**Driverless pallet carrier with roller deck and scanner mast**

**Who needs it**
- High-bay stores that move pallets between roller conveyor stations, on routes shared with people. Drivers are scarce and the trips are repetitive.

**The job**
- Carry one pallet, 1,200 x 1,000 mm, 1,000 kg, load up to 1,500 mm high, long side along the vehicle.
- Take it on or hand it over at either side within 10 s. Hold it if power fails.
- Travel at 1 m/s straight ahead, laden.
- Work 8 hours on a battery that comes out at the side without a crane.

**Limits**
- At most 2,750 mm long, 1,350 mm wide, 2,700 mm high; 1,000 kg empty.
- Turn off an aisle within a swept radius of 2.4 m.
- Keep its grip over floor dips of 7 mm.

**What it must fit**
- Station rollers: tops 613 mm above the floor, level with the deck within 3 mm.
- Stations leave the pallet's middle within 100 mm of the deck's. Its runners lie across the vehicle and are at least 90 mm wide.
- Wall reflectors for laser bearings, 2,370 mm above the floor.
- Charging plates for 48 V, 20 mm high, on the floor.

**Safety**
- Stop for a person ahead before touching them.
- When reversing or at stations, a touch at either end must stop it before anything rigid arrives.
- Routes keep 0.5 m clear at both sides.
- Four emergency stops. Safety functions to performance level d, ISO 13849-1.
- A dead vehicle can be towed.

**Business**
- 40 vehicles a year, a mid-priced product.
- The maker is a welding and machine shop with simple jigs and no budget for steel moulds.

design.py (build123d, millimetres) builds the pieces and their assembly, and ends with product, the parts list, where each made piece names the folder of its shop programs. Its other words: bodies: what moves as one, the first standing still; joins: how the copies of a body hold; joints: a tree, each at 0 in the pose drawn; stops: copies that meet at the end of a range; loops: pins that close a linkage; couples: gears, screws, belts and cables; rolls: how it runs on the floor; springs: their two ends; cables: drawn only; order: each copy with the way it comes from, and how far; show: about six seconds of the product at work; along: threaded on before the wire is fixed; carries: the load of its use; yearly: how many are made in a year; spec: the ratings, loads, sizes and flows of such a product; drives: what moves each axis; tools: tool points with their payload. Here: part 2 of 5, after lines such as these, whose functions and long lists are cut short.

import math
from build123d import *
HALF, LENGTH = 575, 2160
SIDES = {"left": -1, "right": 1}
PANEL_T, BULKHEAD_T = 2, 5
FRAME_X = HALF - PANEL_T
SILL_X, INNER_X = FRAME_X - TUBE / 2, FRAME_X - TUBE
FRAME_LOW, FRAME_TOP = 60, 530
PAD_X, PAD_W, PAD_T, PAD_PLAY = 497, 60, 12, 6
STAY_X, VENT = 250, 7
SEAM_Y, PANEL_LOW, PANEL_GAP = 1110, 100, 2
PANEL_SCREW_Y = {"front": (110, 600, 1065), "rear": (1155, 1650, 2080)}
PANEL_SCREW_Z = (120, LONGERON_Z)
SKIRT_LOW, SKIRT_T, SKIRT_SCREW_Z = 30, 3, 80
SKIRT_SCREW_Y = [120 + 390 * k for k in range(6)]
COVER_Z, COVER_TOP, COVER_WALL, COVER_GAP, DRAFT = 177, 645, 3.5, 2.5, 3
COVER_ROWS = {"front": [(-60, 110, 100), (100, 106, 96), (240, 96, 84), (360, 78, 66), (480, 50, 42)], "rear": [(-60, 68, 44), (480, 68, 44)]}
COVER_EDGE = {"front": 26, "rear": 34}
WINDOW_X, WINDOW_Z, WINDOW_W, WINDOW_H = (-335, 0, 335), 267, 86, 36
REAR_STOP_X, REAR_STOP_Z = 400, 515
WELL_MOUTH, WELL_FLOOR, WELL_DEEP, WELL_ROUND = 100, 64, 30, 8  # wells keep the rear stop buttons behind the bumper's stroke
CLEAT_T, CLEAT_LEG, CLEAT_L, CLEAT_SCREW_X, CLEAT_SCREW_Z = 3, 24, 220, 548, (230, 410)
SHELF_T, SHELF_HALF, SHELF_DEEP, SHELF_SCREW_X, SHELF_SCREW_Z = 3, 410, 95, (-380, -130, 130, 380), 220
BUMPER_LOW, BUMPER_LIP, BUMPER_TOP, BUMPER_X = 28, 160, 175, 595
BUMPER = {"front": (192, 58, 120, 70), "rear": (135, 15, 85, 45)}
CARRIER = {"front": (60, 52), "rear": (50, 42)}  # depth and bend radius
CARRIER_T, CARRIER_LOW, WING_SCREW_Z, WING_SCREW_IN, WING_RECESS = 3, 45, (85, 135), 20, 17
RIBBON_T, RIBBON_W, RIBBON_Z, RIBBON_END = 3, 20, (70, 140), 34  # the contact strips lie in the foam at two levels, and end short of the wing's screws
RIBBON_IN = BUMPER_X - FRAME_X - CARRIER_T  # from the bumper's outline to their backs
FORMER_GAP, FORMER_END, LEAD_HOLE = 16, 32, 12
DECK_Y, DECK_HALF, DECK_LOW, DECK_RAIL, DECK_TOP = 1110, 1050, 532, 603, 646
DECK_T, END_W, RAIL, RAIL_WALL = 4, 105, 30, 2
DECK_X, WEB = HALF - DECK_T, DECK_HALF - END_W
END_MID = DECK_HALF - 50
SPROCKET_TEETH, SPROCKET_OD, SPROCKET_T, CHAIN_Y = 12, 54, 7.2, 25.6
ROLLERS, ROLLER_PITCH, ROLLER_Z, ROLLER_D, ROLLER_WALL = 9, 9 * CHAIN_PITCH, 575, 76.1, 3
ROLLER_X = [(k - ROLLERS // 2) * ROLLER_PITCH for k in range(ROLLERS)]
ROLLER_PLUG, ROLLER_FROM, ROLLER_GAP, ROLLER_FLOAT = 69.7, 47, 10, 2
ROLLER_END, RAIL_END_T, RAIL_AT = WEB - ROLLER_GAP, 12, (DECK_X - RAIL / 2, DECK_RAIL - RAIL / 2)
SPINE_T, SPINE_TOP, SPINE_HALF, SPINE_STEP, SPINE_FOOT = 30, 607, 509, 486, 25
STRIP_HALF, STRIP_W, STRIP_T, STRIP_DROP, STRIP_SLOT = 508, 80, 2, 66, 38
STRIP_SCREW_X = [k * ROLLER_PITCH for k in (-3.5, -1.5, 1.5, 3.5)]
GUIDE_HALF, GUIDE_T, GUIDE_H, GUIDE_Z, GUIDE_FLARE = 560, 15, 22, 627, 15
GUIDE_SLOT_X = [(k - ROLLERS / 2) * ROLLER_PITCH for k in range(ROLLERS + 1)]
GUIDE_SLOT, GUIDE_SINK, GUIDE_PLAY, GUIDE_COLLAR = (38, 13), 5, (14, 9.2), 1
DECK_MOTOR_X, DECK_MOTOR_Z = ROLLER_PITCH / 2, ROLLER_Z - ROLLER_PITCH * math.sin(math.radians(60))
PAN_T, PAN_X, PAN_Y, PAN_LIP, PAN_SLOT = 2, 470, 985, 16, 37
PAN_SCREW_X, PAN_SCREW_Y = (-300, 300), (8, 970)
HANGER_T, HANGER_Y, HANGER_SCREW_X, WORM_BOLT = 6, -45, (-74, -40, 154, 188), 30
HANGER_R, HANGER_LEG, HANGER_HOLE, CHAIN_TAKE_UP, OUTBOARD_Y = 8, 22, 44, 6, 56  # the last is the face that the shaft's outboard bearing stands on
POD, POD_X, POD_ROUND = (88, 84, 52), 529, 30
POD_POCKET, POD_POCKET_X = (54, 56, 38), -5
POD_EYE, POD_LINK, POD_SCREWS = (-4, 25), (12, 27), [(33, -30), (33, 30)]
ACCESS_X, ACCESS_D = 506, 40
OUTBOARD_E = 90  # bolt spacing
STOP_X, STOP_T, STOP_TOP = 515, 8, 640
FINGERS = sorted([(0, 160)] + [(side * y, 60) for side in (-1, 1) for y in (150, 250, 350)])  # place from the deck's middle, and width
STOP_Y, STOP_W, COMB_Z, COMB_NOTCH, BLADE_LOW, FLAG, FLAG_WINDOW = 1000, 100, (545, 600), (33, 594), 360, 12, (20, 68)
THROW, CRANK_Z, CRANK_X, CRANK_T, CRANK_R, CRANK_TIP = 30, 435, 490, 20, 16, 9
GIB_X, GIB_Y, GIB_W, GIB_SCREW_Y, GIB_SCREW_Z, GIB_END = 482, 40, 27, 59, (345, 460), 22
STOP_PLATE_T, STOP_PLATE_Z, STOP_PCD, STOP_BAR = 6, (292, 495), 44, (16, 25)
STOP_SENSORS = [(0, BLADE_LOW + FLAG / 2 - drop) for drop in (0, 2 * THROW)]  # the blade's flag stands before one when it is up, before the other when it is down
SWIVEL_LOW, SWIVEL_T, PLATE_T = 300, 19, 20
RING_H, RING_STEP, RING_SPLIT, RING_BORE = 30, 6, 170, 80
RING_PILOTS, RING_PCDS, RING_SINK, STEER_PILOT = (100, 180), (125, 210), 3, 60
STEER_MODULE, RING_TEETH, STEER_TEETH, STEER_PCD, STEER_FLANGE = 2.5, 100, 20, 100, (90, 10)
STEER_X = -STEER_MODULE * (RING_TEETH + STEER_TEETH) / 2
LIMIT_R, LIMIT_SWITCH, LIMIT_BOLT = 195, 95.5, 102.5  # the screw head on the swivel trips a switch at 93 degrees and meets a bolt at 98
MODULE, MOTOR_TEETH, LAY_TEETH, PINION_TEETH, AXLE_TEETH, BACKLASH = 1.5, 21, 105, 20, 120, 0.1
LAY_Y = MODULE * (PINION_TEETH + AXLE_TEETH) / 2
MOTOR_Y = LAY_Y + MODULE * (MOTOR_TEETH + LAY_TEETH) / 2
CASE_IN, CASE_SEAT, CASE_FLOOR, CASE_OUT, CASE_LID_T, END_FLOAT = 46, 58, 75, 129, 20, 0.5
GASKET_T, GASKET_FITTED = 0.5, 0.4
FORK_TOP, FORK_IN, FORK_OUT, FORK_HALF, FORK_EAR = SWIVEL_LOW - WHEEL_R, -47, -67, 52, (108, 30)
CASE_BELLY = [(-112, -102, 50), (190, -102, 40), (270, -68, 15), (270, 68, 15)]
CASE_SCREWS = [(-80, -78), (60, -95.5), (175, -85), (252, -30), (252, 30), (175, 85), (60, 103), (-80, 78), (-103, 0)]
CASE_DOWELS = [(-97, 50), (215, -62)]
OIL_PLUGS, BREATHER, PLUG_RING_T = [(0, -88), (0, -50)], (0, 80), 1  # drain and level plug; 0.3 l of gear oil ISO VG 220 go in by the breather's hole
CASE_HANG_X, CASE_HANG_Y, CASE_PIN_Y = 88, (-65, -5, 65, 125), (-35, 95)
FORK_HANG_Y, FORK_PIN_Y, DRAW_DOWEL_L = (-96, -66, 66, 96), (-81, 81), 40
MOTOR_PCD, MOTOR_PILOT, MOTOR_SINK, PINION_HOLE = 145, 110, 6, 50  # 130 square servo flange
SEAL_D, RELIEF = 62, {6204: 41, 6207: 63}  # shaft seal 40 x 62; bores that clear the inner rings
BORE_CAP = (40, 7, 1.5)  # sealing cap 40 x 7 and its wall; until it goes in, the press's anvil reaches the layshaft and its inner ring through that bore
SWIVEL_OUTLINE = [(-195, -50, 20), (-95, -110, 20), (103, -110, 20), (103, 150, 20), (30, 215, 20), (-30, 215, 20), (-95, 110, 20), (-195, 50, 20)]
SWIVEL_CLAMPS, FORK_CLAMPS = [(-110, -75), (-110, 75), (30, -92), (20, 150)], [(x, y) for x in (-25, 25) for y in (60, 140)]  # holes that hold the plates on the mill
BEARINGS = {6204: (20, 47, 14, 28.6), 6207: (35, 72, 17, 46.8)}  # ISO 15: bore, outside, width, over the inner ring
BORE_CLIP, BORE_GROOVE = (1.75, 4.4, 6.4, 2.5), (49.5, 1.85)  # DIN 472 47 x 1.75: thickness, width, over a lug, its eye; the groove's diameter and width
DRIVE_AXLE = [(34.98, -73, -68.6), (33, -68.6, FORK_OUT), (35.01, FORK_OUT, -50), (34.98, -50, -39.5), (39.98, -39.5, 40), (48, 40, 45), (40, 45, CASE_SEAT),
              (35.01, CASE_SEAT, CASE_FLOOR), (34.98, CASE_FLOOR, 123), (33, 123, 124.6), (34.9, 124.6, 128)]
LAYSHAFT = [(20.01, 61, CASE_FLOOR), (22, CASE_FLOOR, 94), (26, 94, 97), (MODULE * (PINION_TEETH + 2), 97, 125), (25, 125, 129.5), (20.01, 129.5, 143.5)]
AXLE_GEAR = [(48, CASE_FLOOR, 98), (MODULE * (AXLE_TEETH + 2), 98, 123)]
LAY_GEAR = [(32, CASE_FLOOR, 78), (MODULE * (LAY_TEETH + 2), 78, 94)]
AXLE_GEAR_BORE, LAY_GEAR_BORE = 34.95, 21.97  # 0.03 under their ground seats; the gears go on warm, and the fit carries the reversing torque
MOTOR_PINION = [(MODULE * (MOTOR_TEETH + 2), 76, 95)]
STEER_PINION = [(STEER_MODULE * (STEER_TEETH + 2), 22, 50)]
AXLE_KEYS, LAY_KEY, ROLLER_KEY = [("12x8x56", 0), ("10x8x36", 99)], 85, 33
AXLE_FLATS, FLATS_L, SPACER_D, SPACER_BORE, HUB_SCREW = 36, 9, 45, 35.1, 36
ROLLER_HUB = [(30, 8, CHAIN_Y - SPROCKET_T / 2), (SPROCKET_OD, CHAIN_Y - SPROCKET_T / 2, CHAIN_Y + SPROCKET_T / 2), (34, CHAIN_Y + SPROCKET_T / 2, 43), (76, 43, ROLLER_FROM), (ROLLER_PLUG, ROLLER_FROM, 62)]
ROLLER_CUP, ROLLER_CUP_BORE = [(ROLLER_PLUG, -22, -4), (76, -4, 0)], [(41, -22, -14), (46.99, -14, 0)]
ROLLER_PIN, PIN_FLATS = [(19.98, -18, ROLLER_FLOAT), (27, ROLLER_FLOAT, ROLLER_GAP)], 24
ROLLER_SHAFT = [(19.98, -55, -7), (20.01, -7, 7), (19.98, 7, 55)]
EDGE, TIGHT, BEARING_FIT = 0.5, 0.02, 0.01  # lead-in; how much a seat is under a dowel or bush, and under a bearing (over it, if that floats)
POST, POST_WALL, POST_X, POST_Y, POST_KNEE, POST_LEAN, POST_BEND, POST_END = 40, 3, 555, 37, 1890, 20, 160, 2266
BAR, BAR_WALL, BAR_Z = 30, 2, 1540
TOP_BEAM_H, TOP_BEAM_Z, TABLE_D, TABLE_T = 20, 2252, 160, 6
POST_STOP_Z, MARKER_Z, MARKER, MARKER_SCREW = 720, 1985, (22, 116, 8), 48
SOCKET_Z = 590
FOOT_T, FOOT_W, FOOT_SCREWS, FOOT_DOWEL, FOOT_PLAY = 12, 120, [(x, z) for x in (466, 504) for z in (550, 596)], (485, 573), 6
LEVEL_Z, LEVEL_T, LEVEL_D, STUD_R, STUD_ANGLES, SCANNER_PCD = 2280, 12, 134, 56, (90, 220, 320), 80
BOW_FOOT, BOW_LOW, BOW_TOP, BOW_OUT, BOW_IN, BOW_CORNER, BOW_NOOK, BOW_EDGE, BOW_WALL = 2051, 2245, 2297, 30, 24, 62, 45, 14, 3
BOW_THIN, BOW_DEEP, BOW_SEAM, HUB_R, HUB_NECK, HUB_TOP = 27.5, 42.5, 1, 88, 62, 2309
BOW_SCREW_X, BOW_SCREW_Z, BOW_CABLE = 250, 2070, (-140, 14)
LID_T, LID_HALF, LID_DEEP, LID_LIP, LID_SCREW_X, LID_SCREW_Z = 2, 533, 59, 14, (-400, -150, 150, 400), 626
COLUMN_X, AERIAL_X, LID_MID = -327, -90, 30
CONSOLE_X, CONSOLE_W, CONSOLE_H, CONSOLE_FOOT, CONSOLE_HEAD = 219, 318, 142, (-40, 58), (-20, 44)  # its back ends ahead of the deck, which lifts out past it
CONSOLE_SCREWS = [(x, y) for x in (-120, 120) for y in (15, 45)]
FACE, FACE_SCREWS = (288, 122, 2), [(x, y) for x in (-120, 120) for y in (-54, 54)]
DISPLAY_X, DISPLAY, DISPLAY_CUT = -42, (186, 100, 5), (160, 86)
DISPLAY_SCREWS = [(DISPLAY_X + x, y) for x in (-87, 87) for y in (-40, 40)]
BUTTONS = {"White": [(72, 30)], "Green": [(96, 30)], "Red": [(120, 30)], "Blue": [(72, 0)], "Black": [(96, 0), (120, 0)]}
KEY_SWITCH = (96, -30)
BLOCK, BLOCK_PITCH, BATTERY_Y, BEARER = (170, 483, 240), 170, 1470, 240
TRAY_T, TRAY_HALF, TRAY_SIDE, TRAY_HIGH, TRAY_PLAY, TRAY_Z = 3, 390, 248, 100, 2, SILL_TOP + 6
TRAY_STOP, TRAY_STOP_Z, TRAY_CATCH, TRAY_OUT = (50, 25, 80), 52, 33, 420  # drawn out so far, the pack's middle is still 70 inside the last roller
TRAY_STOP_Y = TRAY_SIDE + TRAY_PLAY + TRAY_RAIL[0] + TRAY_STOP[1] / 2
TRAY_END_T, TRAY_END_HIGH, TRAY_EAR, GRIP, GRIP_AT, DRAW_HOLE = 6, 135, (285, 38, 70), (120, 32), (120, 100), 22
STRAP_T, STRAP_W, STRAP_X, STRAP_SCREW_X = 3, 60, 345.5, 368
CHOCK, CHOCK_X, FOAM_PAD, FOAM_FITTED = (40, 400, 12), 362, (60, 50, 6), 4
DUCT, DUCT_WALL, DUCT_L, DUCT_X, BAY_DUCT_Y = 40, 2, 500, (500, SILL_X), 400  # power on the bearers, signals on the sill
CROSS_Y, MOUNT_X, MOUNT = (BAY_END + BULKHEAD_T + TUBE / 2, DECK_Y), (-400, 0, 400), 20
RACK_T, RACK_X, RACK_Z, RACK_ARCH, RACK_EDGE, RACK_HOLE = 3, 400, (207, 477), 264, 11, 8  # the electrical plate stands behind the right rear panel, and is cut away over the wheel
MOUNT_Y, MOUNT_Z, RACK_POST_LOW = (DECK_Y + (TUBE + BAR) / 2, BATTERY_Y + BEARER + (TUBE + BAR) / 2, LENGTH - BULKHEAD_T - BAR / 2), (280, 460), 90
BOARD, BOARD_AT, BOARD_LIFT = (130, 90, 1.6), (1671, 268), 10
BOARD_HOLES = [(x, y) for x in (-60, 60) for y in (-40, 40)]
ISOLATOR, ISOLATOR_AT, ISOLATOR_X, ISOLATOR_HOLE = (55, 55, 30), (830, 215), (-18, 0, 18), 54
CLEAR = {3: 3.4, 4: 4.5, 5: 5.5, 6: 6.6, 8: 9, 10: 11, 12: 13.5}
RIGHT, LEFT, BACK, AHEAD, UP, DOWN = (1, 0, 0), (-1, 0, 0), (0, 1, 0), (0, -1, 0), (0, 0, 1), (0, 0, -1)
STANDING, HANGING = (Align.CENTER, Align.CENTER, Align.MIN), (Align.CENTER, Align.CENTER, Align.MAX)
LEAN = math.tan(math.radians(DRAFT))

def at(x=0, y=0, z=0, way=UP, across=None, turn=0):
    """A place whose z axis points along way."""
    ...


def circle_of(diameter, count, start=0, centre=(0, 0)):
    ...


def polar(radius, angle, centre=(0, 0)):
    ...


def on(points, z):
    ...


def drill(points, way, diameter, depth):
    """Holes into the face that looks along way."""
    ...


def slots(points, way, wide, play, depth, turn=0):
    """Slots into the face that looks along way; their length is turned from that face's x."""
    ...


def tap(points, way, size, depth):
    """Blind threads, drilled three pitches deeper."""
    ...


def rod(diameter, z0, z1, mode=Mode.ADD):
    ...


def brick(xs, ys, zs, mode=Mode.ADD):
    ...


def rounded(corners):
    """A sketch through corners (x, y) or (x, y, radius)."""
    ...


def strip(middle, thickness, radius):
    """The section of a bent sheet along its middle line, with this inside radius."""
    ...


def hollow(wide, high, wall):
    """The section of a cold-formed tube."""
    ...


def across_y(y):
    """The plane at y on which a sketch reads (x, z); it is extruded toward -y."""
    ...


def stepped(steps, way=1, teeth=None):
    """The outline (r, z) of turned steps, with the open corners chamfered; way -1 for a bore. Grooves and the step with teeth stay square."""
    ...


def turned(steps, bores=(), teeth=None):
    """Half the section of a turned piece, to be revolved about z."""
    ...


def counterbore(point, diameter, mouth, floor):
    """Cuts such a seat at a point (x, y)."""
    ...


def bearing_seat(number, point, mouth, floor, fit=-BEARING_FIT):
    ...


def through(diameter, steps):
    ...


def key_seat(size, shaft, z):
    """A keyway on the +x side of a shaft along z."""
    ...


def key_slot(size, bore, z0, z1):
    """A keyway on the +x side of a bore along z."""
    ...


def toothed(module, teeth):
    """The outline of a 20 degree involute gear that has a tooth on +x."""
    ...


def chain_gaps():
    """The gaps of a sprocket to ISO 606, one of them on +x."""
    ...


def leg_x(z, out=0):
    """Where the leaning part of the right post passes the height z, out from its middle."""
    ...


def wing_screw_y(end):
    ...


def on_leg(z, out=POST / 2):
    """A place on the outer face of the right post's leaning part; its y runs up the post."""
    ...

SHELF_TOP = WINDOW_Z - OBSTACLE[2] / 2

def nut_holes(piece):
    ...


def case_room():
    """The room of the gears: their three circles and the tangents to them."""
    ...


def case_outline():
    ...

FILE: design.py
def case_lid_outline():
    return rounded(CASE_BELLY + [(222, 115, 30), (CASE_BELLY[0][0], 115, 50)])


def motor_screws():
    return circle_of(MOTOR_PCD, 4, 45, (MOTOR_Y, 0))


def make_gear_case():
    with BuildPart() as case:
        extrude(Plane.XY.offset(CASE_IN) * case_outline(), amount=CASE_OUT - CASE_IN)
        extrude(Plane.XY.offset(CASE_FLOOR) * case_room(), amount=CASE_OUT - CASE_FLOOR, mode=Mode.SUBTRACT)
        bearing_seat(6207, (0, 0), CASE_FLOOR, CASE_SEAT)
        counterbore((0, 0), SEAL_D, CASE_IN, CASE_SEAT)
        bearing_seat(6204, (LAY_Y, 0), CASE_FLOOR, LAYSHAFT[0][1])
        counterbore((LAY_Y, 0), BORE_CAP[0], CASE_IN, LAYSHAFT[0][1])
        counterbore((MOTOR_Y, 0), MOTOR_PILOT, CASE_IN, CASE_IN + MOTOR_SINK)
        drill([(MOTOR_Y, 0, CASE_FLOOR)], UP, PINION_HOLE, CASE_FLOOR - CASE_IN)
        tap(on(motor_screws(), CASE_IN), DOWN, 8, 16)
        tap(on(CASE_SCREWS, CASE_OUT), UP, 6, 14)
        drill(on(CASE_DOWELS, CASE_OUT), UP, 8 - TIGHT, 14)
        tap([(x, FORK_TOP, CASE_HANG_X) for x in CASE_HANG_Y], BACK, 10, 24)
        drill([(x, FORK_TOP, CASE_HANG_X) for x in CASE_PIN_Y], BACK, 8 - TIGHT, 14)
    return case.part


def make_case_gasket():
    with BuildPart() as gasket:
        extrude(case_lid_outline() - case_room(), amount=GASKET_T)
        drill(on(CASE_SCREWS, GASKET_T), UP, CLEAR[6], GASKET_T)
        drill(on(CASE_DOWELS, GASKET_T), UP, 8.5, GASKET_T)
    return gasket.part


def make_case_cover():
    wide = BEARINGS[6204][2] + END_FLOAT
    with BuildPart() as cover:
        extrude(case_lid_outline(), amount=CASE_LID_T)
        bearing_seat(6204, (LAY_Y, 0), 0, wide, BEARING_FIT)
        drill([(LAY_Y, 0, 0)], DOWN, RELIEF[6204], wide + 2)
        drill(on(CASE_SCREWS, CASE_LID_T), UP, CLEAR[6], CASE_LID_T)
        drill(on(CASE_DOWELS, CASE_LID_T), UP, 8.1, CASE_LID_T)
        drill(on([*OIL_PLUGS, BREATHER], CASE_LID_T), UP, 10, CASE_LID_T)
    return cover.part


def fork_outline():
    reach, under = FORK_EAR[0], FORK_TOP - FORK_EAR[1]
    half = [(FORK_HALF, -FORK_HALF, 50), (FORK_HALF, under, 5.5), (reach, under, 2), (reach, FORK_TOP, 1)]
    return rounded(half + [(-x, *rest) for x, *rest in half[::-1]])


FORK_MIDDLE = (FORK_IN + FORK_OUT) / 2


def make_fork_cheek():
    """Its screws and dowels are drawn from below, like the steering motor's, so the wheel comes off sideways in the jacked-up vehicle."""
    wide = BEARINGS[6207][2]
    with BuildPart() as cheek:
        extrude(Plane.XY.offset(FORK_OUT) * fork_outline(), amount=FORK_IN - FORK_OUT)
        bearing_seat(6207, (0, 0), FORK_OUT, FORK_OUT + wide)
        rod(RELIEF[6207], FORK_OUT, FORK_IN, Mode.SUBTRACT)
        drill(on(FORK_CLAMPS, FORK_IN), UP, CLEAR[8], FORK_IN - FORK_OUT)
        drill([(x, FORK_TOP, FORK_MIDDLE) for x in FORK_HANG_Y], BACK, CLEAR[10], FORK_EAR[1])
        drill([(x, FORK_TOP, FORK_MIDDLE) for x in FORK_PIN_Y], BACK, 8.1, FORK_EAR[1])
    return cheek.part


def steering_screws():
    return circle_of(STEER_PCD, 4, 45, (STEER_X, 0))


def make_swivel_plate():
    """Its top lies on z = 0; both faces are milled."""
    with BuildPart() as plate:
        extrude(Plane.XY.offset(-SWIVEL_T) * rounded(SWIVEL_OUTLINE), amount=SWIVEL_T)
        counterbore((0, 0), RING_PILOTS[0], 0, -RING_SINK)
        drill([(0, 0, 0)], UP, RING_BORE, SWIVEL_T)
        drill([(STEER_X, 0, 0)], UP, STEER_PILOT, SWIVEL_T)
        drill(on(circle_of(RING_PCDS[0], 8, 22.5), 0), UP, 10, SWIVEL_T)
        drill([(CASE_HANG_X, y, 0) for y in CASE_HANG_Y], UP, CLEAR[10], SWIVEL_T)
        drill([(CASE_HANG_X, y, 0) for y in CASE_HANG_Y], UP, 17.5, 10.5)
        drill([(CASE_HANG_X, y, 0) for y in CASE_PIN_Y], UP, 8.1, SWIVEL_T)
        drill([(FORK_MIDDLE, y, 0) for y in FORK_HANG_Y], UP, 10, SWIVEL_T)
        drill([(FORK_MIDDLE, y, 0) for y in FORK_PIN_Y], UP, 8 - TIGHT, SWIVEL_T)
        drill(on(steering_screws(), 0), UP, 6, SWIVEL_T)
        drill([(0, LIMIT_R, 0)], UP, 12, SWIVEL_T)
        drill(on(SWIVEL_CLAMPS, 0), UP, CLEAR[8], SWIVEL_T)
    return plate.part


def make_drive_axle():
    with BuildPart() as axle:
        revolve(turned(DRIVE_AXLE), Axis.Z)
        for (size, z), shaft in zip(AXLE_KEYS, (40, 35)):
            key_seat(size, shaft, z)
    return axle.part


def make_layshaft():
    _, start, end = LAYSHAFT[3]
    with BuildPart() as shaft:
        revolve(turned(LAYSHAFT, teeth=3), Axis.Z)
        rod(LAYSHAFT[3][0] + 2, start, end, Mode.SUBTRACT)
        extrude(Plane.XY.offset(start) * toothed(MODULE, PINION_TEETH), amount=end - start, dir=UP)
        key_seat("6x6x16", LAYSHAFT[1][0], LAY_KEY)
    return shaft.part


def gear(steps, module, teeth, bore, key):
    _, start, end = steps[-1]
    with BuildPart() as wheel:
        extrude(Plane.XY.offset(start) * toothed(module, teeth), amount=end - start, dir=UP)
        if len(steps) > 1:
            revolve(turned([steps[0], (steps[0][0], start, start + 2)]), Axis.Z)
        revolve(Plane.XZ * rounded([(0, steps[0][1]), *stepped(through(bore, steps), -1), (0, end)]), Axis.Z, mode=Mode.SUBTRACT)
        key_slot(key, bore, steps[0][1], end)
    return wheel.part


def make_axle_gear():
    return gear(AXLE_GEAR, MODULE, AXLE_TEETH, AXLE_GEAR_BORE, "10x8x36")


def make_lay_gear():
    return gear(LAY_GEAR, MODULE, LAY_TEETH, LAY_GEAR_BORE, "6x6x16")


def make_motor_pinion():
    return gear(MOTOR_PINION, MODULE, MOTOR_TEETH, 14, "5x5x16")


def make_steering_pinion():
    return gear(STEER_PINION, STEER_MODULE, STEER_TEETH, 20, "6x6x25")


# ---------------------------------------------------------------- roller deck
def make_roller_tube():
    with BuildPart() as tube:
        with BuildSketch():
            Circle(ROLLER_D / 2)
            Circle(ROLLER_D / 2 - ROLLER_WALL, mode=Mode.SUBTRACT)
        extrude(amount=ROLLER_END + ROLLER_CUP[1][1] - ROLLER_FROM)
    return tube.part


def make_roller_hub():
    with BuildPart() as hub:
        revolve(turned(ROLLER_HUB, through(20, ROLLER_HUB)), Axis.Z)
        extrude(Plane.XY.offset(ROLLER_HUB[1][1]) * chain_gaps(), amount=SPROCKET_T, dir=UP, mode=Mode.SUBTRACT)
        key_slot("6x6x25", 20, ROLLER_HUB[0][1], ROLLER_HUB[-1][2])
        drill([(-ROLLER_HUB[2][0] / 2, 0, HUB_SCREW)], LEFT, 5, 9)
    return hub.part


def make_roller_cup():
    with BuildPart() as cup:
        revolve(turned(ROLLER_CUP, ROLLER_CUP_BORE), Axis.Z)
    return cup.part


def make_roller_pin():
    """The roller's bearing floats on it, and a spanner holds its flats."""
    with BuildPart() as pin:
        revolve(turned(ROLLER_PIN), Axis.Z)
        rod(10, ROLLER_PIN[0][1], ROLLER_GAP, Mode.SUBTRACT)
        for side in (-1, 1):
            brick((side * PIN_FLATS / 2, side * PIN_FLATS), (-PIN_FLATS, PIN_FLATS), (ROLLER_FLOAT, ROLLER_GAP), Mode.SUBTRACT)
    return pin.part


def make_roller_shaft():
    with BuildPart() as shaft:
        revolve(turned(ROLLER_SHAFT), Axis.Z)
        for z in (-ROLLER_KEY, ROLLER_KEY):
            key_seat("6x6x25", 20, z)
    return shaft.part


def spine_outline():
    low, foot, top = DECK_LOW - ROLLER_Z, DECK_LOW + SPINE_FOOT - ROLLER_Z, SPINE_TOP - ROLLER_Z
    half = [(SPINE_HALF, low), (SPINE_HALF, foot), (SPINE_STEP, foot, 2), (SPINE_STEP, top)]
    return rounded(half + [(-x, *rest) for x, *rest in half[::-1]])


def make_centre_beam():
    """The rollers' axes run along z, and y is up. Each line's locating bearing lies between a shoulder and a circlip."""
    wide = BEARINGS[6204][2]
    low = DECK_LOW - ROLLER_Z
    with BuildPart() as beam:
        extrude(spine_outline(), amount=SPINE_T / 2, both=True)
        for x in ROLLER_X:
            bearing_seat(6204, (x, 0), SPINE_T / 2, -wide / 2)
        with Locations(*[(x, 0, wide / 2) for x in ROLLER_X]):
            Cylinder(BORE_GROOVE[0] / 2, BORE_GROOVE[1], align=STANDING, mode=Mode.SUBTRACT)
        drill([(x, 0, SPINE_T / 2) for x in ROLLER_X], UP, RELIEF[6204], SPINE_T)
        drill([(x, low + SPINE_FOOT, 0) for x in (-PAD_X, PAD_X)], BACK, CLEAR[12], SPINE_FOOT)
        tap([(x, SPINE_TOP - ROLLER_Z, 0) for x in STRIP_SCREW_X], BACK, 4, 9)
        tap([(x, low, 0) for x in HANGER_SCREW_X], AHEAD, 10, 17)
        tap([(x, low, way * PAN_SCREW_Y[0]) for x in PAN_SCREW_X for way in (-1, 1)], AHEAD, 4, 9)
    return beam.part


STRIP_BEND = [(side * (STRIP_W - STRIP_T) / 2, z) for side, z in ((-1, -STRIP_DROP), (-1, STRIP_T / 2), (1, STRIP_T / 2), (1, -STRIP_DROP))]


def make_chain_cover():  # its flanges reach down between the rollers and keep fingers from the chains
    with BuildPart() as cover:
        extrude(Plane.YZ * strip(STRIP_BEND, STRIP_T, STRIP_T), amount=STRIP_HALF, both=True)
        with BuildSketch(Plane.XZ):
            with Locations(*[(x, ROLLER_Z - SPINE_TOP - STRIP_DROP / 2) for x in ROLLER_X]):
                SlotCenterToCenter(STRIP_DROP, STRIP_SLOT, rotation=90)
        extrude(amount=STRIP_W / 2, both=True, mode=Mode.SUBTRACT)
        drill([(x, 0, STRIP_T) for x in STRIP_SCREW_X], UP, CLEAR[4], STRIP_T)
    return cover.part


HANGER_BEND = [(HANGER_Y - HANGER_T / 2, DECK_MOTOR_Z - 58), (HANGER_Y - HANGER_T / 2, DECK_LOW - HANGER_T / 2), (SPINE_T / 2, DECK_LOW - HANGER_T / 2)]
OUTBOARD_BEND = [(OUTBOARD_Y - HANGER_T / 2, DECK_MOTOR_Z - 45), (OUTBOARD_Y - HANGER_T / 2, DECK_LOW - 1.5 * HANGER_T), (-SPINE_T / 2, DECK_LOW - 1.5 * HANGER_T)]


def worm_bolts():
    return [(DECK_MOTOR_X + x, DECK_MOTOR_Z + z) for x in (-WORM_BOLT, WORM_BOLT) for z in (-WORM_BOLT, WORM_BOLT)]


def outboard_bolts():
    return [(DECK_MOTOR_X + side * OUTBOARD_E / 2, DECK_MOTOR_Z) for side in (-1, 1)]


def deck_hanger(bend, size, bolts):
    """It hangs by two legs under the centre beam. The slots let the shaft down to tighten its two chains."""
    face, top = [size + HANGER_T / 2 for size in bend[1]]
    with BuildPart() as hanger:
        extrude(Plane.YZ.offset(HANGER_SCREW_X[0] - HANGER_LEG) * strip(bend, HANGER_T, HANGER_R), amount=HANGER_SCREW_X[-1] - HANGER_SCREW_X[0] + 2 * HANGER_LEG)
        brick((HANGER_SCREW_X[1] + HANGER_LEG, HANGER_SCREW_X[2] - HANGER_LEG), (-OUTBOARD_Y, OUTBOARD_Y), (top - 16, top), Mode.SUBTRACT)
        slots([(x, face, z - CHAIN_TAKE_UP / 2) for x, z in bolts], BACK, CLEAR[size], CHAIN_TAKE_UP, HANGER_T, 90)
        drill([(DECK_MOTOR_X, face, DECK_MOTOR_Z - CHAIN_TAKE_UP / 2)], BACK, HANGER_HOLE, HANGER_T)
        drill([(x, 0, top) for x in HANGER_SCREW_X], UP, CLEAR[10], HANGER_T)
    return hanger.part


def make_motor_hanger():
    return deck_hanger(HANGER_BEND, 8, worm_bolts())


def make_bearing_hanger():
    """With its bearing both sprockets lie between supports 122 apart: the shaft bends by 67 MPa at the rated torque and 133 at the peak."""
    return deck_hanger(OUTBOARD_BEND, 10, outboard_bolts())


END_BEND = [(END_MID + 20, DECK_LOW + DECK_T / 2), (WEB + DECK_T / 2, DECK_LOW + DECK_T / 2), (WEB + DECK_T / 2, DECK_TOP - DECK_T / 2), (DECK_HALF, DECK_TOP - DECK_T / 2)]


def make_deck_channel():
    """y is taken from the middle of the deck. It is only screwed on; once it is off, each roller of its half draws out by itself."""
    with BuildPart() as channel:
        extrude(Plane.YZ * strip(END_BEND, DECK_T, DECK_T), amount=DECK_X, both=True)
        drill([(x, WEB, ROLLER_Z) for x in ROLLER_X], AHEAD, CLEAR[10], DECK_T)
        drill([(0, WEB, GUIDE_Z)], AHEAD, 12, DECK_T)
        drill([(x, PAN_SCREW_Y[1], DECK_LOW) for x in PAN_SCREW_X], DOWN, 4, DECK_T)
        for side in (-1, 1):
            slots([(side * PAD_X, END_MID, DECK_LOW)], DOWN, CLEAR[12], PAD_PLAY, DECK_T, 90)
            drill([(side * RAIL_AT[0], WEB, RAIL_AT[1])], AHEAD, CLEAR[10], DECK_T)
            drill([(side * ACCESS_X, END_MID, DECK_TOP)], UP, ACCESS_D, DECK_T)
        nut_holes("Deck channel")
    return channel.part


PAN_BEND = [(side * (PAN_X - PAN_T / 2), z) for side, z in ((-1, -PAN_LIP), (-1, -PAN_T / 2), (1, -PAN_T / 2), (1, -PAN_LIP))]


def pan_screws(way):
    return [(x, way * y) for x in PAN_SCREW_X for y in PAN_SCREW_Y]


def deck_pan(way):  # it keeps dirt off the electrics, and hands from the motor's chains
    legs = [(x - 24, other + 24) for x, other in (HANGER_SCREW_X[:2], HANGER_SCREW_X[2:])]
    with BuildPart() as pan:
        extrude(across_y(way * 0.5) * strip(PAN_BEND, PAN_T, PAN_T), amount=PAN_Y - 0.5, dir=(0, way, 0))
        brick((legs[0][0], legs[1][1]), (0, way * PAN_SLOT), (-PAN_T, 0), Mode.SUBTRACT)
        for leg in legs if way < 0 else ():
            brick(leg, (HANGER_Y - 3, 0), (-PAN_T, 0), Mode.SUBTRACT)
        drill(on(pan_screws(way), 0), UP, CLEAR[4], PAN_T)
    return pan.part


def make_front_pan():
    return deck_pan(-1)


def make_rear_pan():
    return deck_pan(1)


def make_deck_side():
    half = [(DECK_HALF, DECK_LOW), (DECK_HALF, DECK_TOP), (WEB, DECK_TOP, 3), (WEB, DECK_RAIL, 3)]
    with BuildPart() as plate:
        extrude(Plane.YZ * rounded(half + [(-y, *rest) for y, *rest in half[::-1]]), amount=DECK_T)
    return plate.part


def make_deck_rail():
    with BuildPart() as tube:
        extrude(Plane.XZ * hollow(RAIL, RAIL, RAIL_WALL), amount=WEB - RAIL_END_T, both=True)
        drill([(0, 0, -RAIL / 2)], DOWN, VENT, RAIL_WALL)
    return tube.part


def make_rail_end():
    with BuildPart() as end:
        with BuildSketch():
            RectangleRounded(RAIL, RAIL, 2 * RAIL_WALL)
        extrude(amount=RAIL_END_T)
        rod(10, 0, RAIL_END_T, Mode.SUBTRACT)
    return end.part


def guide_outline():
    flare = (GUIDE_T - 8) / math.tan(math.radians(GUIDE_FLARE))
    half = [(GUIDE_HALF, 0), (GUIDE_HALF, 8), (GUIDE_HALF - flare, GUIDE_T)]
    return rounded(half + [(-x, y) for x, y in half[::-1]])


def make_pallet_guide():
    """Its back lies on y = 0; both ends are flared to lead the pallet in."""
    with BuildPart() as guide:
        extrude(guide_outline(), amount=GUIDE_H / 2, both=True)
        with BuildSketch(across_y(GUIDE_T)):
            with Locations(*[(x, 0) for x in GUIDE_SLOT_X]):
                SlotOverall(*GUIDE_SLOT)
        extrude(amount=GUIDE_T - GUIDE_SINK, mode=Mode.SUBTRACT)
        with BuildSketch(across_y(GUIDE_T)):  # slots, for it grows more than the steel when warm
            with Locations(*[(x, 0) for x in GUIDE_SLOT_X]):
                SlotOverall(*GUIDE_PLAY)
        extrude(amount=GUIDE_T, mode=Mode.SUBTRACT)
        drill([(0, GUIDE_T, 0)], BACK, 17, GUIDE_T)
    return guide.part


def pod_outline():
    wide, _, high = POD
    return rounded([(-wide / 2, 0), (wide / 2, 0), (wide / 2, high, 4), (-wide / 2, high, POD_ROUND)])


def sensor_housing(hand):
    wide, long, high = POD
    with BuildPart() as pod:
        extrude(Plane.XZ * pod_outline(), amount=long / 2, both=True)
        with BuildSketch():
            with Locations((POD_POCKET_X, 0)):
                RectangleRounded(*POD_POCKET[:2], 8)
        extrude(amount=POD_POCKET[2], mode=Mode.SUBTRACT)
        drill([(POD_EYE[0], hand * long / 2, POD_EYE[1])], (0, hand, 0), 12, long / 2)
        drill([(wide / 2, -hand * POD_LINK[0] / 2, POD_LINK[1])], RIGHT, 18, wide / 2)
        drill(on(POD_SCREWS, high), UP, CLEAR[5], high)
        drill(on(POD_SCREWS, high), UP, 10, 10)
    return pod.part


def make_sensor_housing():
    return sensor_housing(1)


def make_mirrored_sensor_housing():
    with BuildPart() as pod:
        add(mirror(sensor_housing(1), Plane.XZ, mode=Mode.PRIVATE))
    return pod.part


# ---------------------------------------------------------------- load stops: x points out of the vehicle's side
def make_stop_blade():
    """A comb on a leg, whose middle is y = 0; the notch clears the deck's pad."""
    middle, (low, high), (notch, arch) = DECK_Y - STOP_Y, COMB_Z, COMB_NOTCH
    leg = [(-STOP_W / 2, low, 2), (-STOP_W / 2, BLADE_LOW, 4), (STOP_W / 2, BLADE_LOW, 4), (STOP_W / 2, low, 2)]
    under = [(middle - notch, low, 3), (middle - notch, arch, 3), (middle + notch, arch, 3), (middle + notch, low, 3)]
    teeth = [(middle + y + side * wide / 2, z, 8) for y, wide in FINGERS[::-1] for side, z in ((1, high), (1, STOP_TOP), (-1, STOP_TOP), (-1, high))]
    with BuildPart() as blade:
        extrude(Plane.YZ * rounded([*leg, *under, (teeth[0][0], low, 8), *teeth[1:-1], (teeth[-1][0], low, 8)]), amount=STOP_T / 2, both=True)
        with BuildSketch(Plane.YZ):  # the crank's slot, and the window that leaves a flag for the switches
            with Locations((0, CRANK_Z + THROW)):
                SlotCenterToCenter(2 * THROW + 2, 16.4)
            with Locations((0, BLADE_LOW + FLAG + FLAG_WINDOW[1] / 2)):
                RectangleRounded(*FLAG_WINDOW, 3)
        extrude(amount=STOP_T / 2, both=True, mode=Mode.SUBTRACT)
    return blade.part


GIB_GROOVE = (STOP_T + 0.5, STOP_W / 2 + 0.3)  # its width, and the y of its floor

def make_stop_guide():
    half = (GIB_SCREW_Z[1] - GIB_SCREW_Z[0]) / 2
    with BuildPart() as gib:
        brick((GIB_X, INNER_X), (GIB_Y, GIB_Y + GIB_W), (-half - GIB_END, half + GIB_END))
        brick((STOP_X - GIB_GROOVE[0] / 2, STOP_X + GIB_GROOVE[0] / 2), (GIB_Y, GIB_GROOVE[1]), (-half - GIB_END, half + GIB_END), Mode.SUBTRACT)
        drill([(GIB_X, GIB_SCREW_Y, z) for z in (-half, half)], LEFT, CLEAR[8], INNER_X - GIB_X)
    return gib.part


def stop_motor_screws():
    return circle_of(STOP_PCD, 4, 45, (0, CRANK_Z))


STOP_BEND = [(-STOP_PLATE_T / 2, STOP_PLATE_Z[0]), (-STOP_PLATE_T / 2, STOP_PLATE_Z[1] - STOP_PLATE_T / 2), (STOP_X - STOP_T / 2 - GIB_X - 3, STOP_PLATE_Z[1] - STOP_PLATE_T / 2)]


def make_stop_plate():  # its lip roofs the crank
    with BuildPart() as plate:
        extrude(Plane.XZ * strip(STOP_BEND, STOP_PLATE_T, STOP_PLATE_T), amount=GIB_SCREW_Y + 14, both=True)
        drill([(0, 0, CRANK_Z)], RIGHT, 32.3, STOP_PLATE_T)
        drill([(0, y, z) for y, z in stop_motor_screws()], RIGHT, CLEAR[5], STOP_PLATE_T)
        drill([(0, y, z) for y in (-GIB_SCREW_Y, GIB_SCREW_Y) for z in GIB_SCREW_Z], RIGHT, CLEAR[8], STOP_PLATE_T)
        drill([(0, y, z) for y, z in STOP_SENSORS], RIGHT, 12, STOP_PLATE_T)
    return plate.part


def crank_outline():
    angle = math.degrees(math.asin((CRANK_R - CRANK_TIP) / THROW))
    with BuildSketch() as outline:
        Circle(CRANK_R)
        with Locations((0, THROW)):
            Circle(CRANK_TIP)
        Polygon(polar(CRANK_R, angle), polar(CRANK_TIP, angle, (0, THROW)), polar(CRANK_TIP, 180 - angle, (0, THROW)), polar(CRANK_R, 180 - angle), align=None)
    return outline.sketch


def make_stop_crank():
    with BuildPart() as crank:
        extrude(crank_outline(), amount=CRANK_T)
        drill([(0, 0, CRANK_T)], UP, 12, CRANK_T)
        drill([(0, THROW, CRANK_T)], UP, 8, CRANK_T)
        drill([(CRANK_R, 0, CRANK_T / 2)], RIGHT, 6, CRANK_R)
    return crank.part


# ---------------------------------------------------------------- mast
def make_post():
    """The right post in the mast's plane; the left one is the same, turned round."""
    with BuildPart() as post:
        with BuildLine(Plane.XZ) as middle:
            FilletPolyline((POST_X, DECK_LOW), (POST_X, POST_KNEE), (leg_x(POST_END), POST_END), radius=POST_BEND)
        sweep(Pos(POST_X, 0, DECK_LOW) * hollow(POST, POST, POST_WALL), middle.line)
        drill([(POST_X + POST / 2, 0, POST_STOP_Z)], RIGHT, 16, POST_WALL)
        drill([(POST_X - POST / 2, 0, SOCKET_Z)], LEFT, 20, POST_WALL)
        with Locations(on_leg(MARKER_Z)):
            Cylinder(4.5, POST_WALL, align=HANGING, mode=Mode.SUBTRACT)
        nut_holes("Post")
    return post.part


def make_crossbar():
    with BuildPart() as tube:
        extrude(Plane.YZ * hollow(BAR, BAR, BAR_WALL), amount=POST_X - POST / 2, both=True)
        drill([(0, 0, -BAR / 2)], DOWN, VENT, BAR_WALL)
    return tube.part


def make_top_beam():
    ends = [(leg_x(TOP_BEAM_Z + z, -POST / 2), z) for z in (-TOP_BEAM_H, TOP_BEAM_H)]
    with BuildPart() as tube:
        extrude(Plane.YZ * hollow(POST, TOP_BEAM_H, BAR_WALL), amount=POST_X, both=True)
        extrude(Plane.XZ * rounded(ends + [(-x, z) for x, z in ends[::-1]]), amount=POST, both=True, mode=Mode.INTERSECT)
        nut_holes("Top beam")
    return tube.part


def make_mast_foot():
    with BuildPart() as foot:
        with BuildSketch(Plane.XZ):
            with Locations((FRAME_X - FOOT_W / 2, (DECK_LOW + DECK_TOP - LID_T - 2) / 2)):
                RectangleRounded(FOOT_W, DECK_TOP - LID_T - 2 - DECK_LOW, 3)
        extrude(amount=FOOT_T / 2, both=True)
        drill([(x, FOOT_T / 2, z) for x, z in FOOT_SCREWS], BACK, 10, FOOT_T)
        drill([(FOOT_DOWEL[0], FOOT_T / 2, FOOT_DOWEL[1])], BACK, 8 - TIGHT, FOOT_T)
    return foot.part


def studs():
    return [polar(STUD_R, angle) for angle in STUD_ANGLES]


def make_mast_table():
    with BuildPart() as table:
        rod(TABLE_D, -TABLE_T, 0)
        drill(on(studs(), 0), UP, CLEAR[8], TABLE_T)
    return table.part


def make_levelling_plate():
    with BuildPart() as plate:
        rod(LEVEL_D, 0, LEVEL_T)
        drill(on(studs(), LEVEL_T), UP, 8, LEVEL_T)
        drill(on(circle_of(SCANNER_PCD, 3, 30), LEVEL_T), UP, CLEAR[6], LEVEL_T)
        drill([(0, 0, LEVEL_T)], UP, 20, LEVEL_T)
    return plate.part


def bow_body(inset=0, back=0):
    """Half of the bow as a solid: y is up from its lower edge, z out from the seam. back: how far it runs on behind the seam."""
    grow, low, hub = back * LEAN - inset, BOW_FOOT - 40, HUB_TOP - BOW_LOW
    side = [(leg_x(low, BOW_OUT + grow), low - BOW_LOW), (leg_x(BOW_TOP + grow, BOW_OUT + grow), BOW_TOP + grow - BOW_LOW, BOW_CORNER + grow)]
    with BuildPart() as body:
        extrude(Plane.XY.offset(-back) * rounded(side + [(-x, *rest) for x, *rest in side[::-1]]), amount=BOW_DEEP + back + 5, taper=DRAFT)
        crown = [(-300, BOW_THIN - inset), (BOW_SCREW_Z + 25 - BOW_LOW, BOW_THIN - inset, 150), (-20, BOW_DEEP - inset, 150), (100, BOW_DEEP - inset), (100, 100), (-300, 100)]
        extrude(Plane.YZ * rounded(crown), amount=HALF + 50, both=True, mode=Mode.SUBTRACT)
        rim = [edge for edge in body.edges() if min(v.Z for v in edge.vertices()) > BOW_THIN - inset - 0.1 and edge.center().Y > low - BOW_LOW + 5]
        fillet([edge for edge in rim if abs(edge.center().X) > 1 or edge.center().Y > 20], BOW_EDGE - inset)
        shoulder = [(HUB_R - inset, -40), (HUB_R - inset, hub - 16 - 0.4 * inset, 22 - inset), (HUB_NECK - inset, hub + 10 - 0.4 * inset)]
        revolve(rounded([(0, -50), *shoulder, (0, hub + 20)]), Axis.Y)
        split(bisect_by=Plane.XY.offset(-back))
    return body.part


def bow_trim():
    side = [(leg_x(BOW_FOOT - 60, -BOW_IN), BOW_FOOT - 60 - BOW_LOW), (leg_x(BOW_LOW, -BOW_IN), 0, BOW_NOOK)]
    return rounded(side + [(-x, *rest) for x, *rest in side[::-1]])


def bow_screws():
    """Each screw in the cover's coordinates, on its outer face."""
    return [(side * x, z - BOW_LOW, deep) for side in (-1, 1) for x, z, deep in ((BOW_SCREW_X, TOP_BEAM_Z, BOW_DEEP), (leg_x(BOW_SCREW_Z), BOW_SCREW_Z, BOW_THIN))]


def make_bow_cover():  # one of two like halves, which meet in a seam along the top
    with BuildPart() as cover:
        add(bow_body())
        add(bow_body(BOW_WALL, 5), mode=Mode.SUBTRACT)
        brick((-HALF, HALF), (BOW_FOOT - BOW_LOW, HUB_TOP - BOW_LOW), (0, HUB_R + 1), Mode.INTERSECT)
        extrude(bow_trim(), amount=HUB_R + 1, mode=Mode.SUBTRACT)
        drill(bow_screws(), UP, CLEAR[4], BOW_WALL + 1)
        drill([(BOW_CABLE[0], BOW_TOP - BOW_LOW + 1, BOW_CABLE[1])], BACK, 12, 8)
    return cover.part


# ---------------------------------------------------------------- covers
def cover_body(end, inset=0, back=0):
    """An end cover as a solid: y is up from its lower edge, z out from its rim. back: how far it runs on behind the rim."""
    with BuildPart() as body:
        for y, depth, corner in COVER_ROWS[end]:
            half, deep = HALF - inset, depth - inset
            with BuildSketch(across_y(y)) as row:
                Polygon((-half - back * LEAN, -back), (half + back * LEAN, -back), (half - deep * LEAN, deep), (deep * LEAN - half, deep), align=None)
                fillet(row.vertices().group_by(Axis.Y)[-1], corner - inset)
        loft()
        split(bisect_by=Plane((0, COVER_TOP - COVER_Z - inset, 0), z_dir=(0, 1, LEAN)), keep=Keep.BOTTOM)
        fillet([edge for edge in body.faces().sort_by(Axis.Y)[-1].edges() if edge.center().Z > 0.1 - back], COVER_EDGE[end] - inset)
        for side in SIDES.values() if end == "rear" else ():
            grow = inset * math.tan(math.atan2(2 * WELL_DEEP, WELL_MOUTH - WELL_FLOOR) / 2)
            with Locations((side * REAR_STOP_X, REAR_STOP_Z - COVER_Z, deep)):
                Cone(WELL_FLOOR / 2 + grow, WELL_MOUTH / 2 + grow, WELL_DEEP, align=HANGING, mode=Mode.SUBTRACT)
            floor, mouth = body.edges(Select.LAST).filter_by(lambda edge: edge.is_closed).sort_by(Axis.Z)
            fillet(floor, WELL_ROUND + inset)
            fillet(body.edges().sort_by_distance(mouth @ 0.5)[0], WELL_ROUND - inset)
    return body.part


def cover_openings(end):
    with BuildSketch() as openings:
        if end == "front":
            with Locations(*[(x, WINDOW_Z - COVER_Z) for x in WINDOW_X]):
                RectangleRounded(WINDOW_W, WINDOW_H, 4)
        else:
            with Locations(*[(x, REAR_STOP_Z - COVER_Z) for x in (-REAR_STOP_X, REAR_STOP_X)]):
                Circle(22.3 / 2)  # for a 22 mm button to IEC 60947-5-1
    return openings.sketch


def end_cover(end):
    with BuildPart() as cover:
        add(cover_body(end))
        add(cover_body(end, COVER_WALL, 5), mode=Mode.SUBTRACT)
        split(bisect_by=Plane.XZ, keep=Keep.BOTTOM)
        extrude(cover_openings(end), amount=150, mode=Mode.SUBTRACT)
    return cover.part


def make_front_cover():
    return end_cover("front")


def make_rear_cover():
    return end_cover("rear")


CLEAT_X = HALF - COVER_WALL - CLEAT_T / 2 / math.cos(math.radians(DRAFT))
CLEAT_BEND = [(CLEAT_SCREW_X - 12, -CLEAT_T / 2), (CLEAT_X + (COVER_GAP - CLEAT_T / 2) * LEAN, -CLEAT_T / 2), (CLEAT_X - (CLEAT_LEG - COVER_GAP) * LEAN, -CLEAT_LEG)]


def make_cover_cleat():
    with BuildPart() as cleat:
        extrude(strip(CLEAT_BEND, CLEAT_T, 4), amount=CLEAT_L / 2, both=True)
        nut_holes("Cover cleat")
    return cleat.part


def side_panel(end):
    """Notched for the bumper's wing; the front one has a tongue that runs up ahead of the post."""
    wing = BUMPER[end][3] + PANEL_GAP
    tip, notch, seam = (0, wing, SEAM_Y - PANEL_GAP / 2) if end == "front" else (LENGTH, LENGTH - wing, SEAM_Y + PANEL_GAP / 2)
    tongue, high = POST_Y - POST / 2 - 1, DECK_TOP - 2 * LID_T
    top = [(tongue, FRAME_TOP, 1), (tongue, high, 2), (tip, high, 2)] if end == "front" else [(tip, FRAME_TOP, 2)]
    with BuildPart() as panel:
        outline = rounded([(notch, PANEL_LOW, 2), (seam, PANEL_LOW, 2), (seam, FRAME_TOP, 2), *top, (tip, COVER_Z, 2), (notch, COVER_Z, 2)])
        extrude(Plane.YZ * outline, amount=PANEL_T / 2, both=True)
        drill([(PANEL_T / 2, y, z) for y in PANEL_SCREW_Y[end] for z in PANEL_SCREW_Z], RIGHT, CLEAR[6], PANEL_T)
    return panel.part


def make_front_side_panel():
    return side_panel("front")


def make_switch_panel():  # the front panel of the right side, with a hole for the isolator's knob
    with BuildPart() as panel:
        add(side_panel("front"))
        drill([(PANEL_T / 2, *ISOLATOR_AT)], RIGHT, ISOLATOR_HOLE, PANEL_T)
    return panel.part


def make_rear_side_panel():
    return side_panel("rear")


def make_skirt():
    with BuildPart() as skirt:
        brick((-SKIRT_T / 2, SKIRT_T / 2), (BUMPER["front"][3] + PANEL_GAP, LENGTH - BUMPER["rear"][3] - PANEL_GAP), (SKIRT_LOW, PANEL_LOW - 1))
        drill([(SKIRT_T / 2, y, SKIRT_SCREW_Z) for y in SKIRT_SCREW_Y], RIGHT, CLEAR[6], SKIRT_T)
    return skirt.part


def carrier_bend(end):
    x, depth, wing = FRAME_X + CARRIER_T / 2, CARRIER[end][0] + CARRIER_T / 2, BUMPER[end][3]
    return [(-x, wing), (-x, -depth), (x, -depth), (x, wing)]


def wing_screws(end, side, x):
    return [(side * x, wing_screw_y(end), z) for z in WING_SCREW_Z]


def lead_holes(end):
    return [(0, -CARRIER[end][0], z) for z in RIBBON_Z]


def bumper_carrier(end):
    with BuildPart() as carrier:
        extrude(Plane.XY.offset(CARRIER_LOW) * strip(carrier_bend(end), CARRIER_T, CARRIER[end][1]), amount=BUMPER_TOP - CARRIER_LOW)
        for side in (-1, 1):
            drill(wing_screws(end, side, FRAME_X), (-side, 0, 0), CLEAR[8], CARRIER_T)
        drill(lead_holes(end), BACK, LEAD_HOLE, CARRIER_T)
    return carrier.part


def make_front_carrier():
    return bumper_carrier("front")


def make_rear_carrier():
    return bumper_carrier("rear")


def bumper_outline(end, inset):
    """The bumper's outside seen from above, less inset all round."""
    depth, crown, corner, wing = BUMPER[end]
    x = BUMPER_X - inset
    with BuildSketch() as outline:
        with BuildLine():
            Polyline((-x, crown - depth + inset), (-x, wing - inset), (x, wing - inset), (x, crown - depth + inset))
            ThreePointArc((x, crown - depth + inset), (0, inset - depth), (-x, crown - depth + inset))
        make_face()
        fillet(outline.vertices().group_by(Axis.Y)[0], corner - inset)
    return outline.sketch


def carrier_room(end):
    inner, inside, radius, wing = FRAME_X + CARRIER_T, CARRIER[end][0] + CARRIER_T, CARRIER[end][1] + CARRIER_T, BUMPER[end][3]
    return rounded([(-inner, wing + 1), (-inner, -inside, radius), (inner, -inside, radius), (inner, wing + 1)])


def bumper_plan(end, inset=0):
    """The foam seen from above, less inset on its outer faces."""
    return bumper_outline(end, inset) - carrier_room(end)


def ribbon_plan(end):
    """What a contact strip and its formers fill, seen from above."""
    with BuildSketch() as plan:
        add(bumper_plan(end, RIBBON_IN - RIBBON_T))
        with Locations((0, BUMPER[end][3] - RIBBON_END)):
            Rectangle(2 * BUMPER_X, BUMPER_X, align=(Align.CENTER, Align.MIN), mode=Mode.SUBTRACT)
    return plan.sketch


def ribbon_room(end):
    with BuildPart() as room:
        for z in RIBBON_Z:
            extrude(Plane.XY.offset(z) * ribbon_plan(end), amount=RIBBON_W / 2, both=True)
    return room.part


def strip_former(end):
    """Two of these foam ribs, one turned over, hold a contact strip off the carrier; its lead lies slack between them."""
    with BuildPart() as former:
        extrude(bumper_outline(end, RIBBON_IN), amount=RIBBON_W / 2, both=True)
        brick((FORMER_GAP / 2, BUMPER_X), (-BUMPER[end][0], -FORMER_END), (-RIBBON_W, RIBBON_W), Mode.INTERSECT)
        extrude(carrier_room(end), amount=RIBBON_W, both=True, mode=Mode.SUBTRACT)
    return former.part


def make_front_former():
    return strip_former("front")


def make_rear_former():
    return strip_former("rear")


def make_contact_strip(end):
    with BuildPart() as ribbon:
        extrude(ribbon_plan(end) - bumper_outline(end, RIBBON_IN), amount=RIBBON_W / 2, both=True)
    return ribbon.part


def bumper_foam(end):
    """The foam without its screw holes: a drafted body under a lip. It closes over the contact strips with a wall of 10 to 12, and is bonded to the carrier above, between and below them."""
    with BuildPart() as foam:
        loft([Plane.XY.offset(BUMPER_LOW) * bumper_plan(end, 7), Plane.XY.offset(BUMPER_LIP) * bumper_plan(end, 3)], ruled=True)
        loft([Plane.XY.offset(z) * bumper_plan(end, inset) for z, inset in ((BUMPER_LIP, 0), (BUMPER_TOP - 4, 0.6), (BUMPER_TOP, 4))], ruled=True)
        add(ribbon_room(end), mode=Mode.SUBTRACT)
    return foam.part


def bumper(end):
    with BuildPart() as foam:
        add(bumper_foam(end))
        for side in (-1, 1):
            drill(wing_screws(end, side, BUMPER_X), (side, 0, 0), WING_RECESS, BUMPER_X - FRAME_X)
    return foam.part


def make_front_bumper():
    return bumper("front")


def make_rear_bumper():
    return bumper("rear")


SHELF_BEND = [(-SHELF_T / 2, SHELF_SCREW_Z - 15), (-SHELF_T / 2, SHELF_TOP - SHELF_T / 2), (-SHELF_DEEP, SHELF_TOP - SHELF_T / 2)]


def make_sensor_shelf():
    with BuildPart() as shelf:
        extrude(Plane.YZ * strip(SHELF_BEND, SHELF_T, SHELF_T), amount=SHELF_HALF, both=True)
        drill([(x, 0, SHELF_SCREW_Z) for x in SHELF_SCREW_X], BACK, CLEAR[5], SHELF_T)
        nut_holes("Sensor shelf")
    return shelf.part


LID_BEND = [(-LID_T / 2, LID_SCREW_Z - 12), (-LID_T / 2, DECK_TOP - LID_T / 2), (LID_DEEP - LID_T / 2, DECK_TOP - LID_T / 2), (LID_DEEP - LID_T / 2, DECK_TOP - LID_LIP)]


def make_lid():
    with BuildPart() as lid:
        extrude(Plane.YZ * strip(LID_BEND, LID_T, LID_T), amount=LID_HALF, both=True)
        drill([(x, 0, LID_SCREW_Z) for x in LID_SCREW_X], BACK, CLEAR[5], LID_T)
        drill([(CONSOLE_X + x, y, DECK_TOP) for x, y in CONSOLE_SCREWS], UP, CLEAR[4], LID_T)
        drill([(CONSOLE_X, LID_MID, DECK_TOP)], UP, 25, LID_T)
        drill([(x, LID_MID, DECK_TOP) for x in (COLUMN_X, AERIAL_X)], UP, 16.2, LID_T)
    return lid.part


def console_face():
    """The middle of the console's sloping front; its y runs up the slope."""
    way = Vector(0, -CONSOLE_H, CONSOLE_HEAD[0] - CONSOLE_FOOT[0]).normalized()
    return at(0, (CONSOLE_FOOT[0] + CONSOLE_HEAD[0]) / 2, CONSOLE_H / 2, tuple(way))


def make_console():
    (front, back), (brow, nape) = CONSOLE_FOOT, CONSOLE_HEAD
    with BuildPart() as console:
        extrude(Plane.YZ * rounded([(front, 0), (back, 0), (nape, CONSOLE_H), (brow, CONSOLE_H)]), amount=CONSOLE_W / 2, both=True)
        fillet([edge for edge in console.edges() if edge.center().Z > 1], 8)
        room = rounded([(front + 10, 9), (back - 5, 9), (nape - 3, CONSOLE_H - 7), (brow + 8, CONSOLE_H - 7)])
        extrude(Plane.YZ * room, amount=CONSOLE_W / 2 - 5, both=True, mode=Mode.SUBTRACT)
        with Locations(console_face()):
            Box(268, 94, 24, mode=Mode.SUBTRACT)
            with Locations(*FACE_SCREWS):
                Cylinder(2.5, 7.5, align=HANGING, mode=Mode.SUBTRACT)
        drill(on(CONSOLE_SCREWS, 0), DOWN, 5, 7.5)
        with Locations((0, LID_MID, 0)):  # a bush for the cable, through the lid
            Cylinder(12, LID_T + 2, align=HANGING)
            Cylinder(9, 20, mode=Mode.SUBTRACT)
    return console.part


def make_faceplate():
    with BuildPart() as plate:
        with BuildSketch():
            RectangleRounded(*FACE[:2], 5)
            with Locations((DISPLAY_X, 0)):
                RectangleRounded(*DISPLAY_CUT, 2, mode=Mode.SUBTRACT)
        extrude(amount=FACE[2])
        drill(on(FACE_SCREWS, FACE[2]), UP, CLEAR[4], FACE[2])
        drill(on(DISPLAY_SCREWS, FACE[2]), UP, CLEAR[3], FACE[2])
        drill(on(sum(BUTTONS.values(), [KEY_SWITCH]), FACE[2]), UP, 16.2, FACE[2])
    return plate.part


# ---------------------------------------------------------------- battery and electrics
TRAY_BEND = [(side * (TRAY_SIDE - TRAY_T / 2), z) for side, z in ((-1, TRAY_HIGH), (-1, TRAY_T / 2), (1, TRAY_T / 2), (1, TRAY_HIGH))]
STRAP_HALF = [(STRAP_SCREW_X + 14, CHOCK[2] + STRAP_T / 2), (STRAP_X, CHOCK[2] + STRAP_T / 2), (STRAP_X, BLOCK[2] + FOAM_FITTED + STRAP_T / 2)]
STRAP_BEND = [(-x, z) for x, z in STRAP_HALF] + STRAP_HALF[::-1]


def make_battery_tray():
    with BuildPart() as tray:
        extrude(Plane.YZ * strip(TRAY_BEND, TRAY_T, TRAY_T), amount=TRAY_HALF, both=True)
        for side in (-1, 1):  # for the screws that stop it on its way out
            slots([(TRAY_CATCH - TRAY_HALF + TRAY_OUT / 2, side * TRAY_SIDE, TRAY_STOP_Z)], (0, side, 0), 14, TRAY_OUT, TRAY_T)
    return tray.part


def make_tray_end():
    """It has two grips and a hole for a hook; its ears pass over the rails and meet the tray's stops."""
    reach, under, over = TRAY_EAR
    half = [(TRAY_SIDE, 0, 2 * TRAY_T), (TRAY_SIDE, under, 3), (reach, under, 5), (reach, over, 10), (TRAY_SIDE - 15, TRAY_END_HIGH, 20)]
    with BuildPart() as plate:
        extrude(Plane.YZ * rounded(half + [(-y, *rest) for y, *rest in half[::-1]]), amount=TRAY_END_T)
        slots([(0, side * GRIP_AT[0], GRIP_AT[1]) for side in (-1, 1)], LEFT, GRIP[1], GRIP[0] - GRIP[1], TRAY_END_T)
        slots([(0, side * TRAY_STOP_Y, TRAY_STOP_Z) for side in (-1, 1)], LEFT, CLEAR[8], 2 * TRAY_PLAY, TRAY_END_T)
        drill([(0, 0, GRIP_AT[1])], LEFT, DRAW_HOLE, TRAY_END_T)
    return plate.part


def make_battery_chock():
    """It keeps the blocks from sliding along the tray, and takes the strap's screw."""
    with BuildPart() as chock:
        Box(*CHOCK, align=STANDING)
        drill([(STRAP_SCREW_X - CHOCK_X, 0, 0)], DOWN, 6, CHOCK[2])
    return chock.part


def make_battery_strap():
    with BuildPart() as strap:
        extrude(Plane.XZ * strip(STRAP_BEND, STRAP_T, STRAP_T), amount=STRAP_W / 2, both=True)
        drill([(side * STRAP_SCREW_X, 0, CHOCK[2]) for side in (-1, 1)], DOWN, CLEAR[6], STRAP_T)
    return strap.part


def duct_section():
    half = [(DUCT / 2, 0), (DUCT / 2, DUCT), (DUCT / 2 - DUCT_WALL, DUCT), (DUCT / 2 - DUCT_WALL, DUCT_WALL)]
    return half + [(-x, z) for x, z in half[::-1]]


def make_cable_duct():
    with BuildPart() as duct:
        extrude(Plane.XZ * rounded(duct_section()), amount=DUCT_L / 2, both=True)
        drill([(0, y, 0) for y in (-BEARER, BEARER)], DOWN, CLEAR[5], DUCT_WALL)
    return duct.part


def board_screws():
    return [(BOARD_AT[0] + x, BOARD_AT[1] + y) for x, y in BOARD_HOLES]


def rack_mounts():
    return [(y, z) for y in MOUNT_Y for z in MOUNT_Z]


def floor_screws():
    return [(x, y) for x in MOUNT_X for y in CROSS_Y]


def make_rack_post():
    with BuildPart() as tube:
        extrude(Plane.XY.offset(RACK_POST_LOW) * hollow(BAR, BAR, BAR_WALL), amount=RACK_Z[1] - RACK_POST_LOW)
        nut_holes("Rack post")
    return tube.part
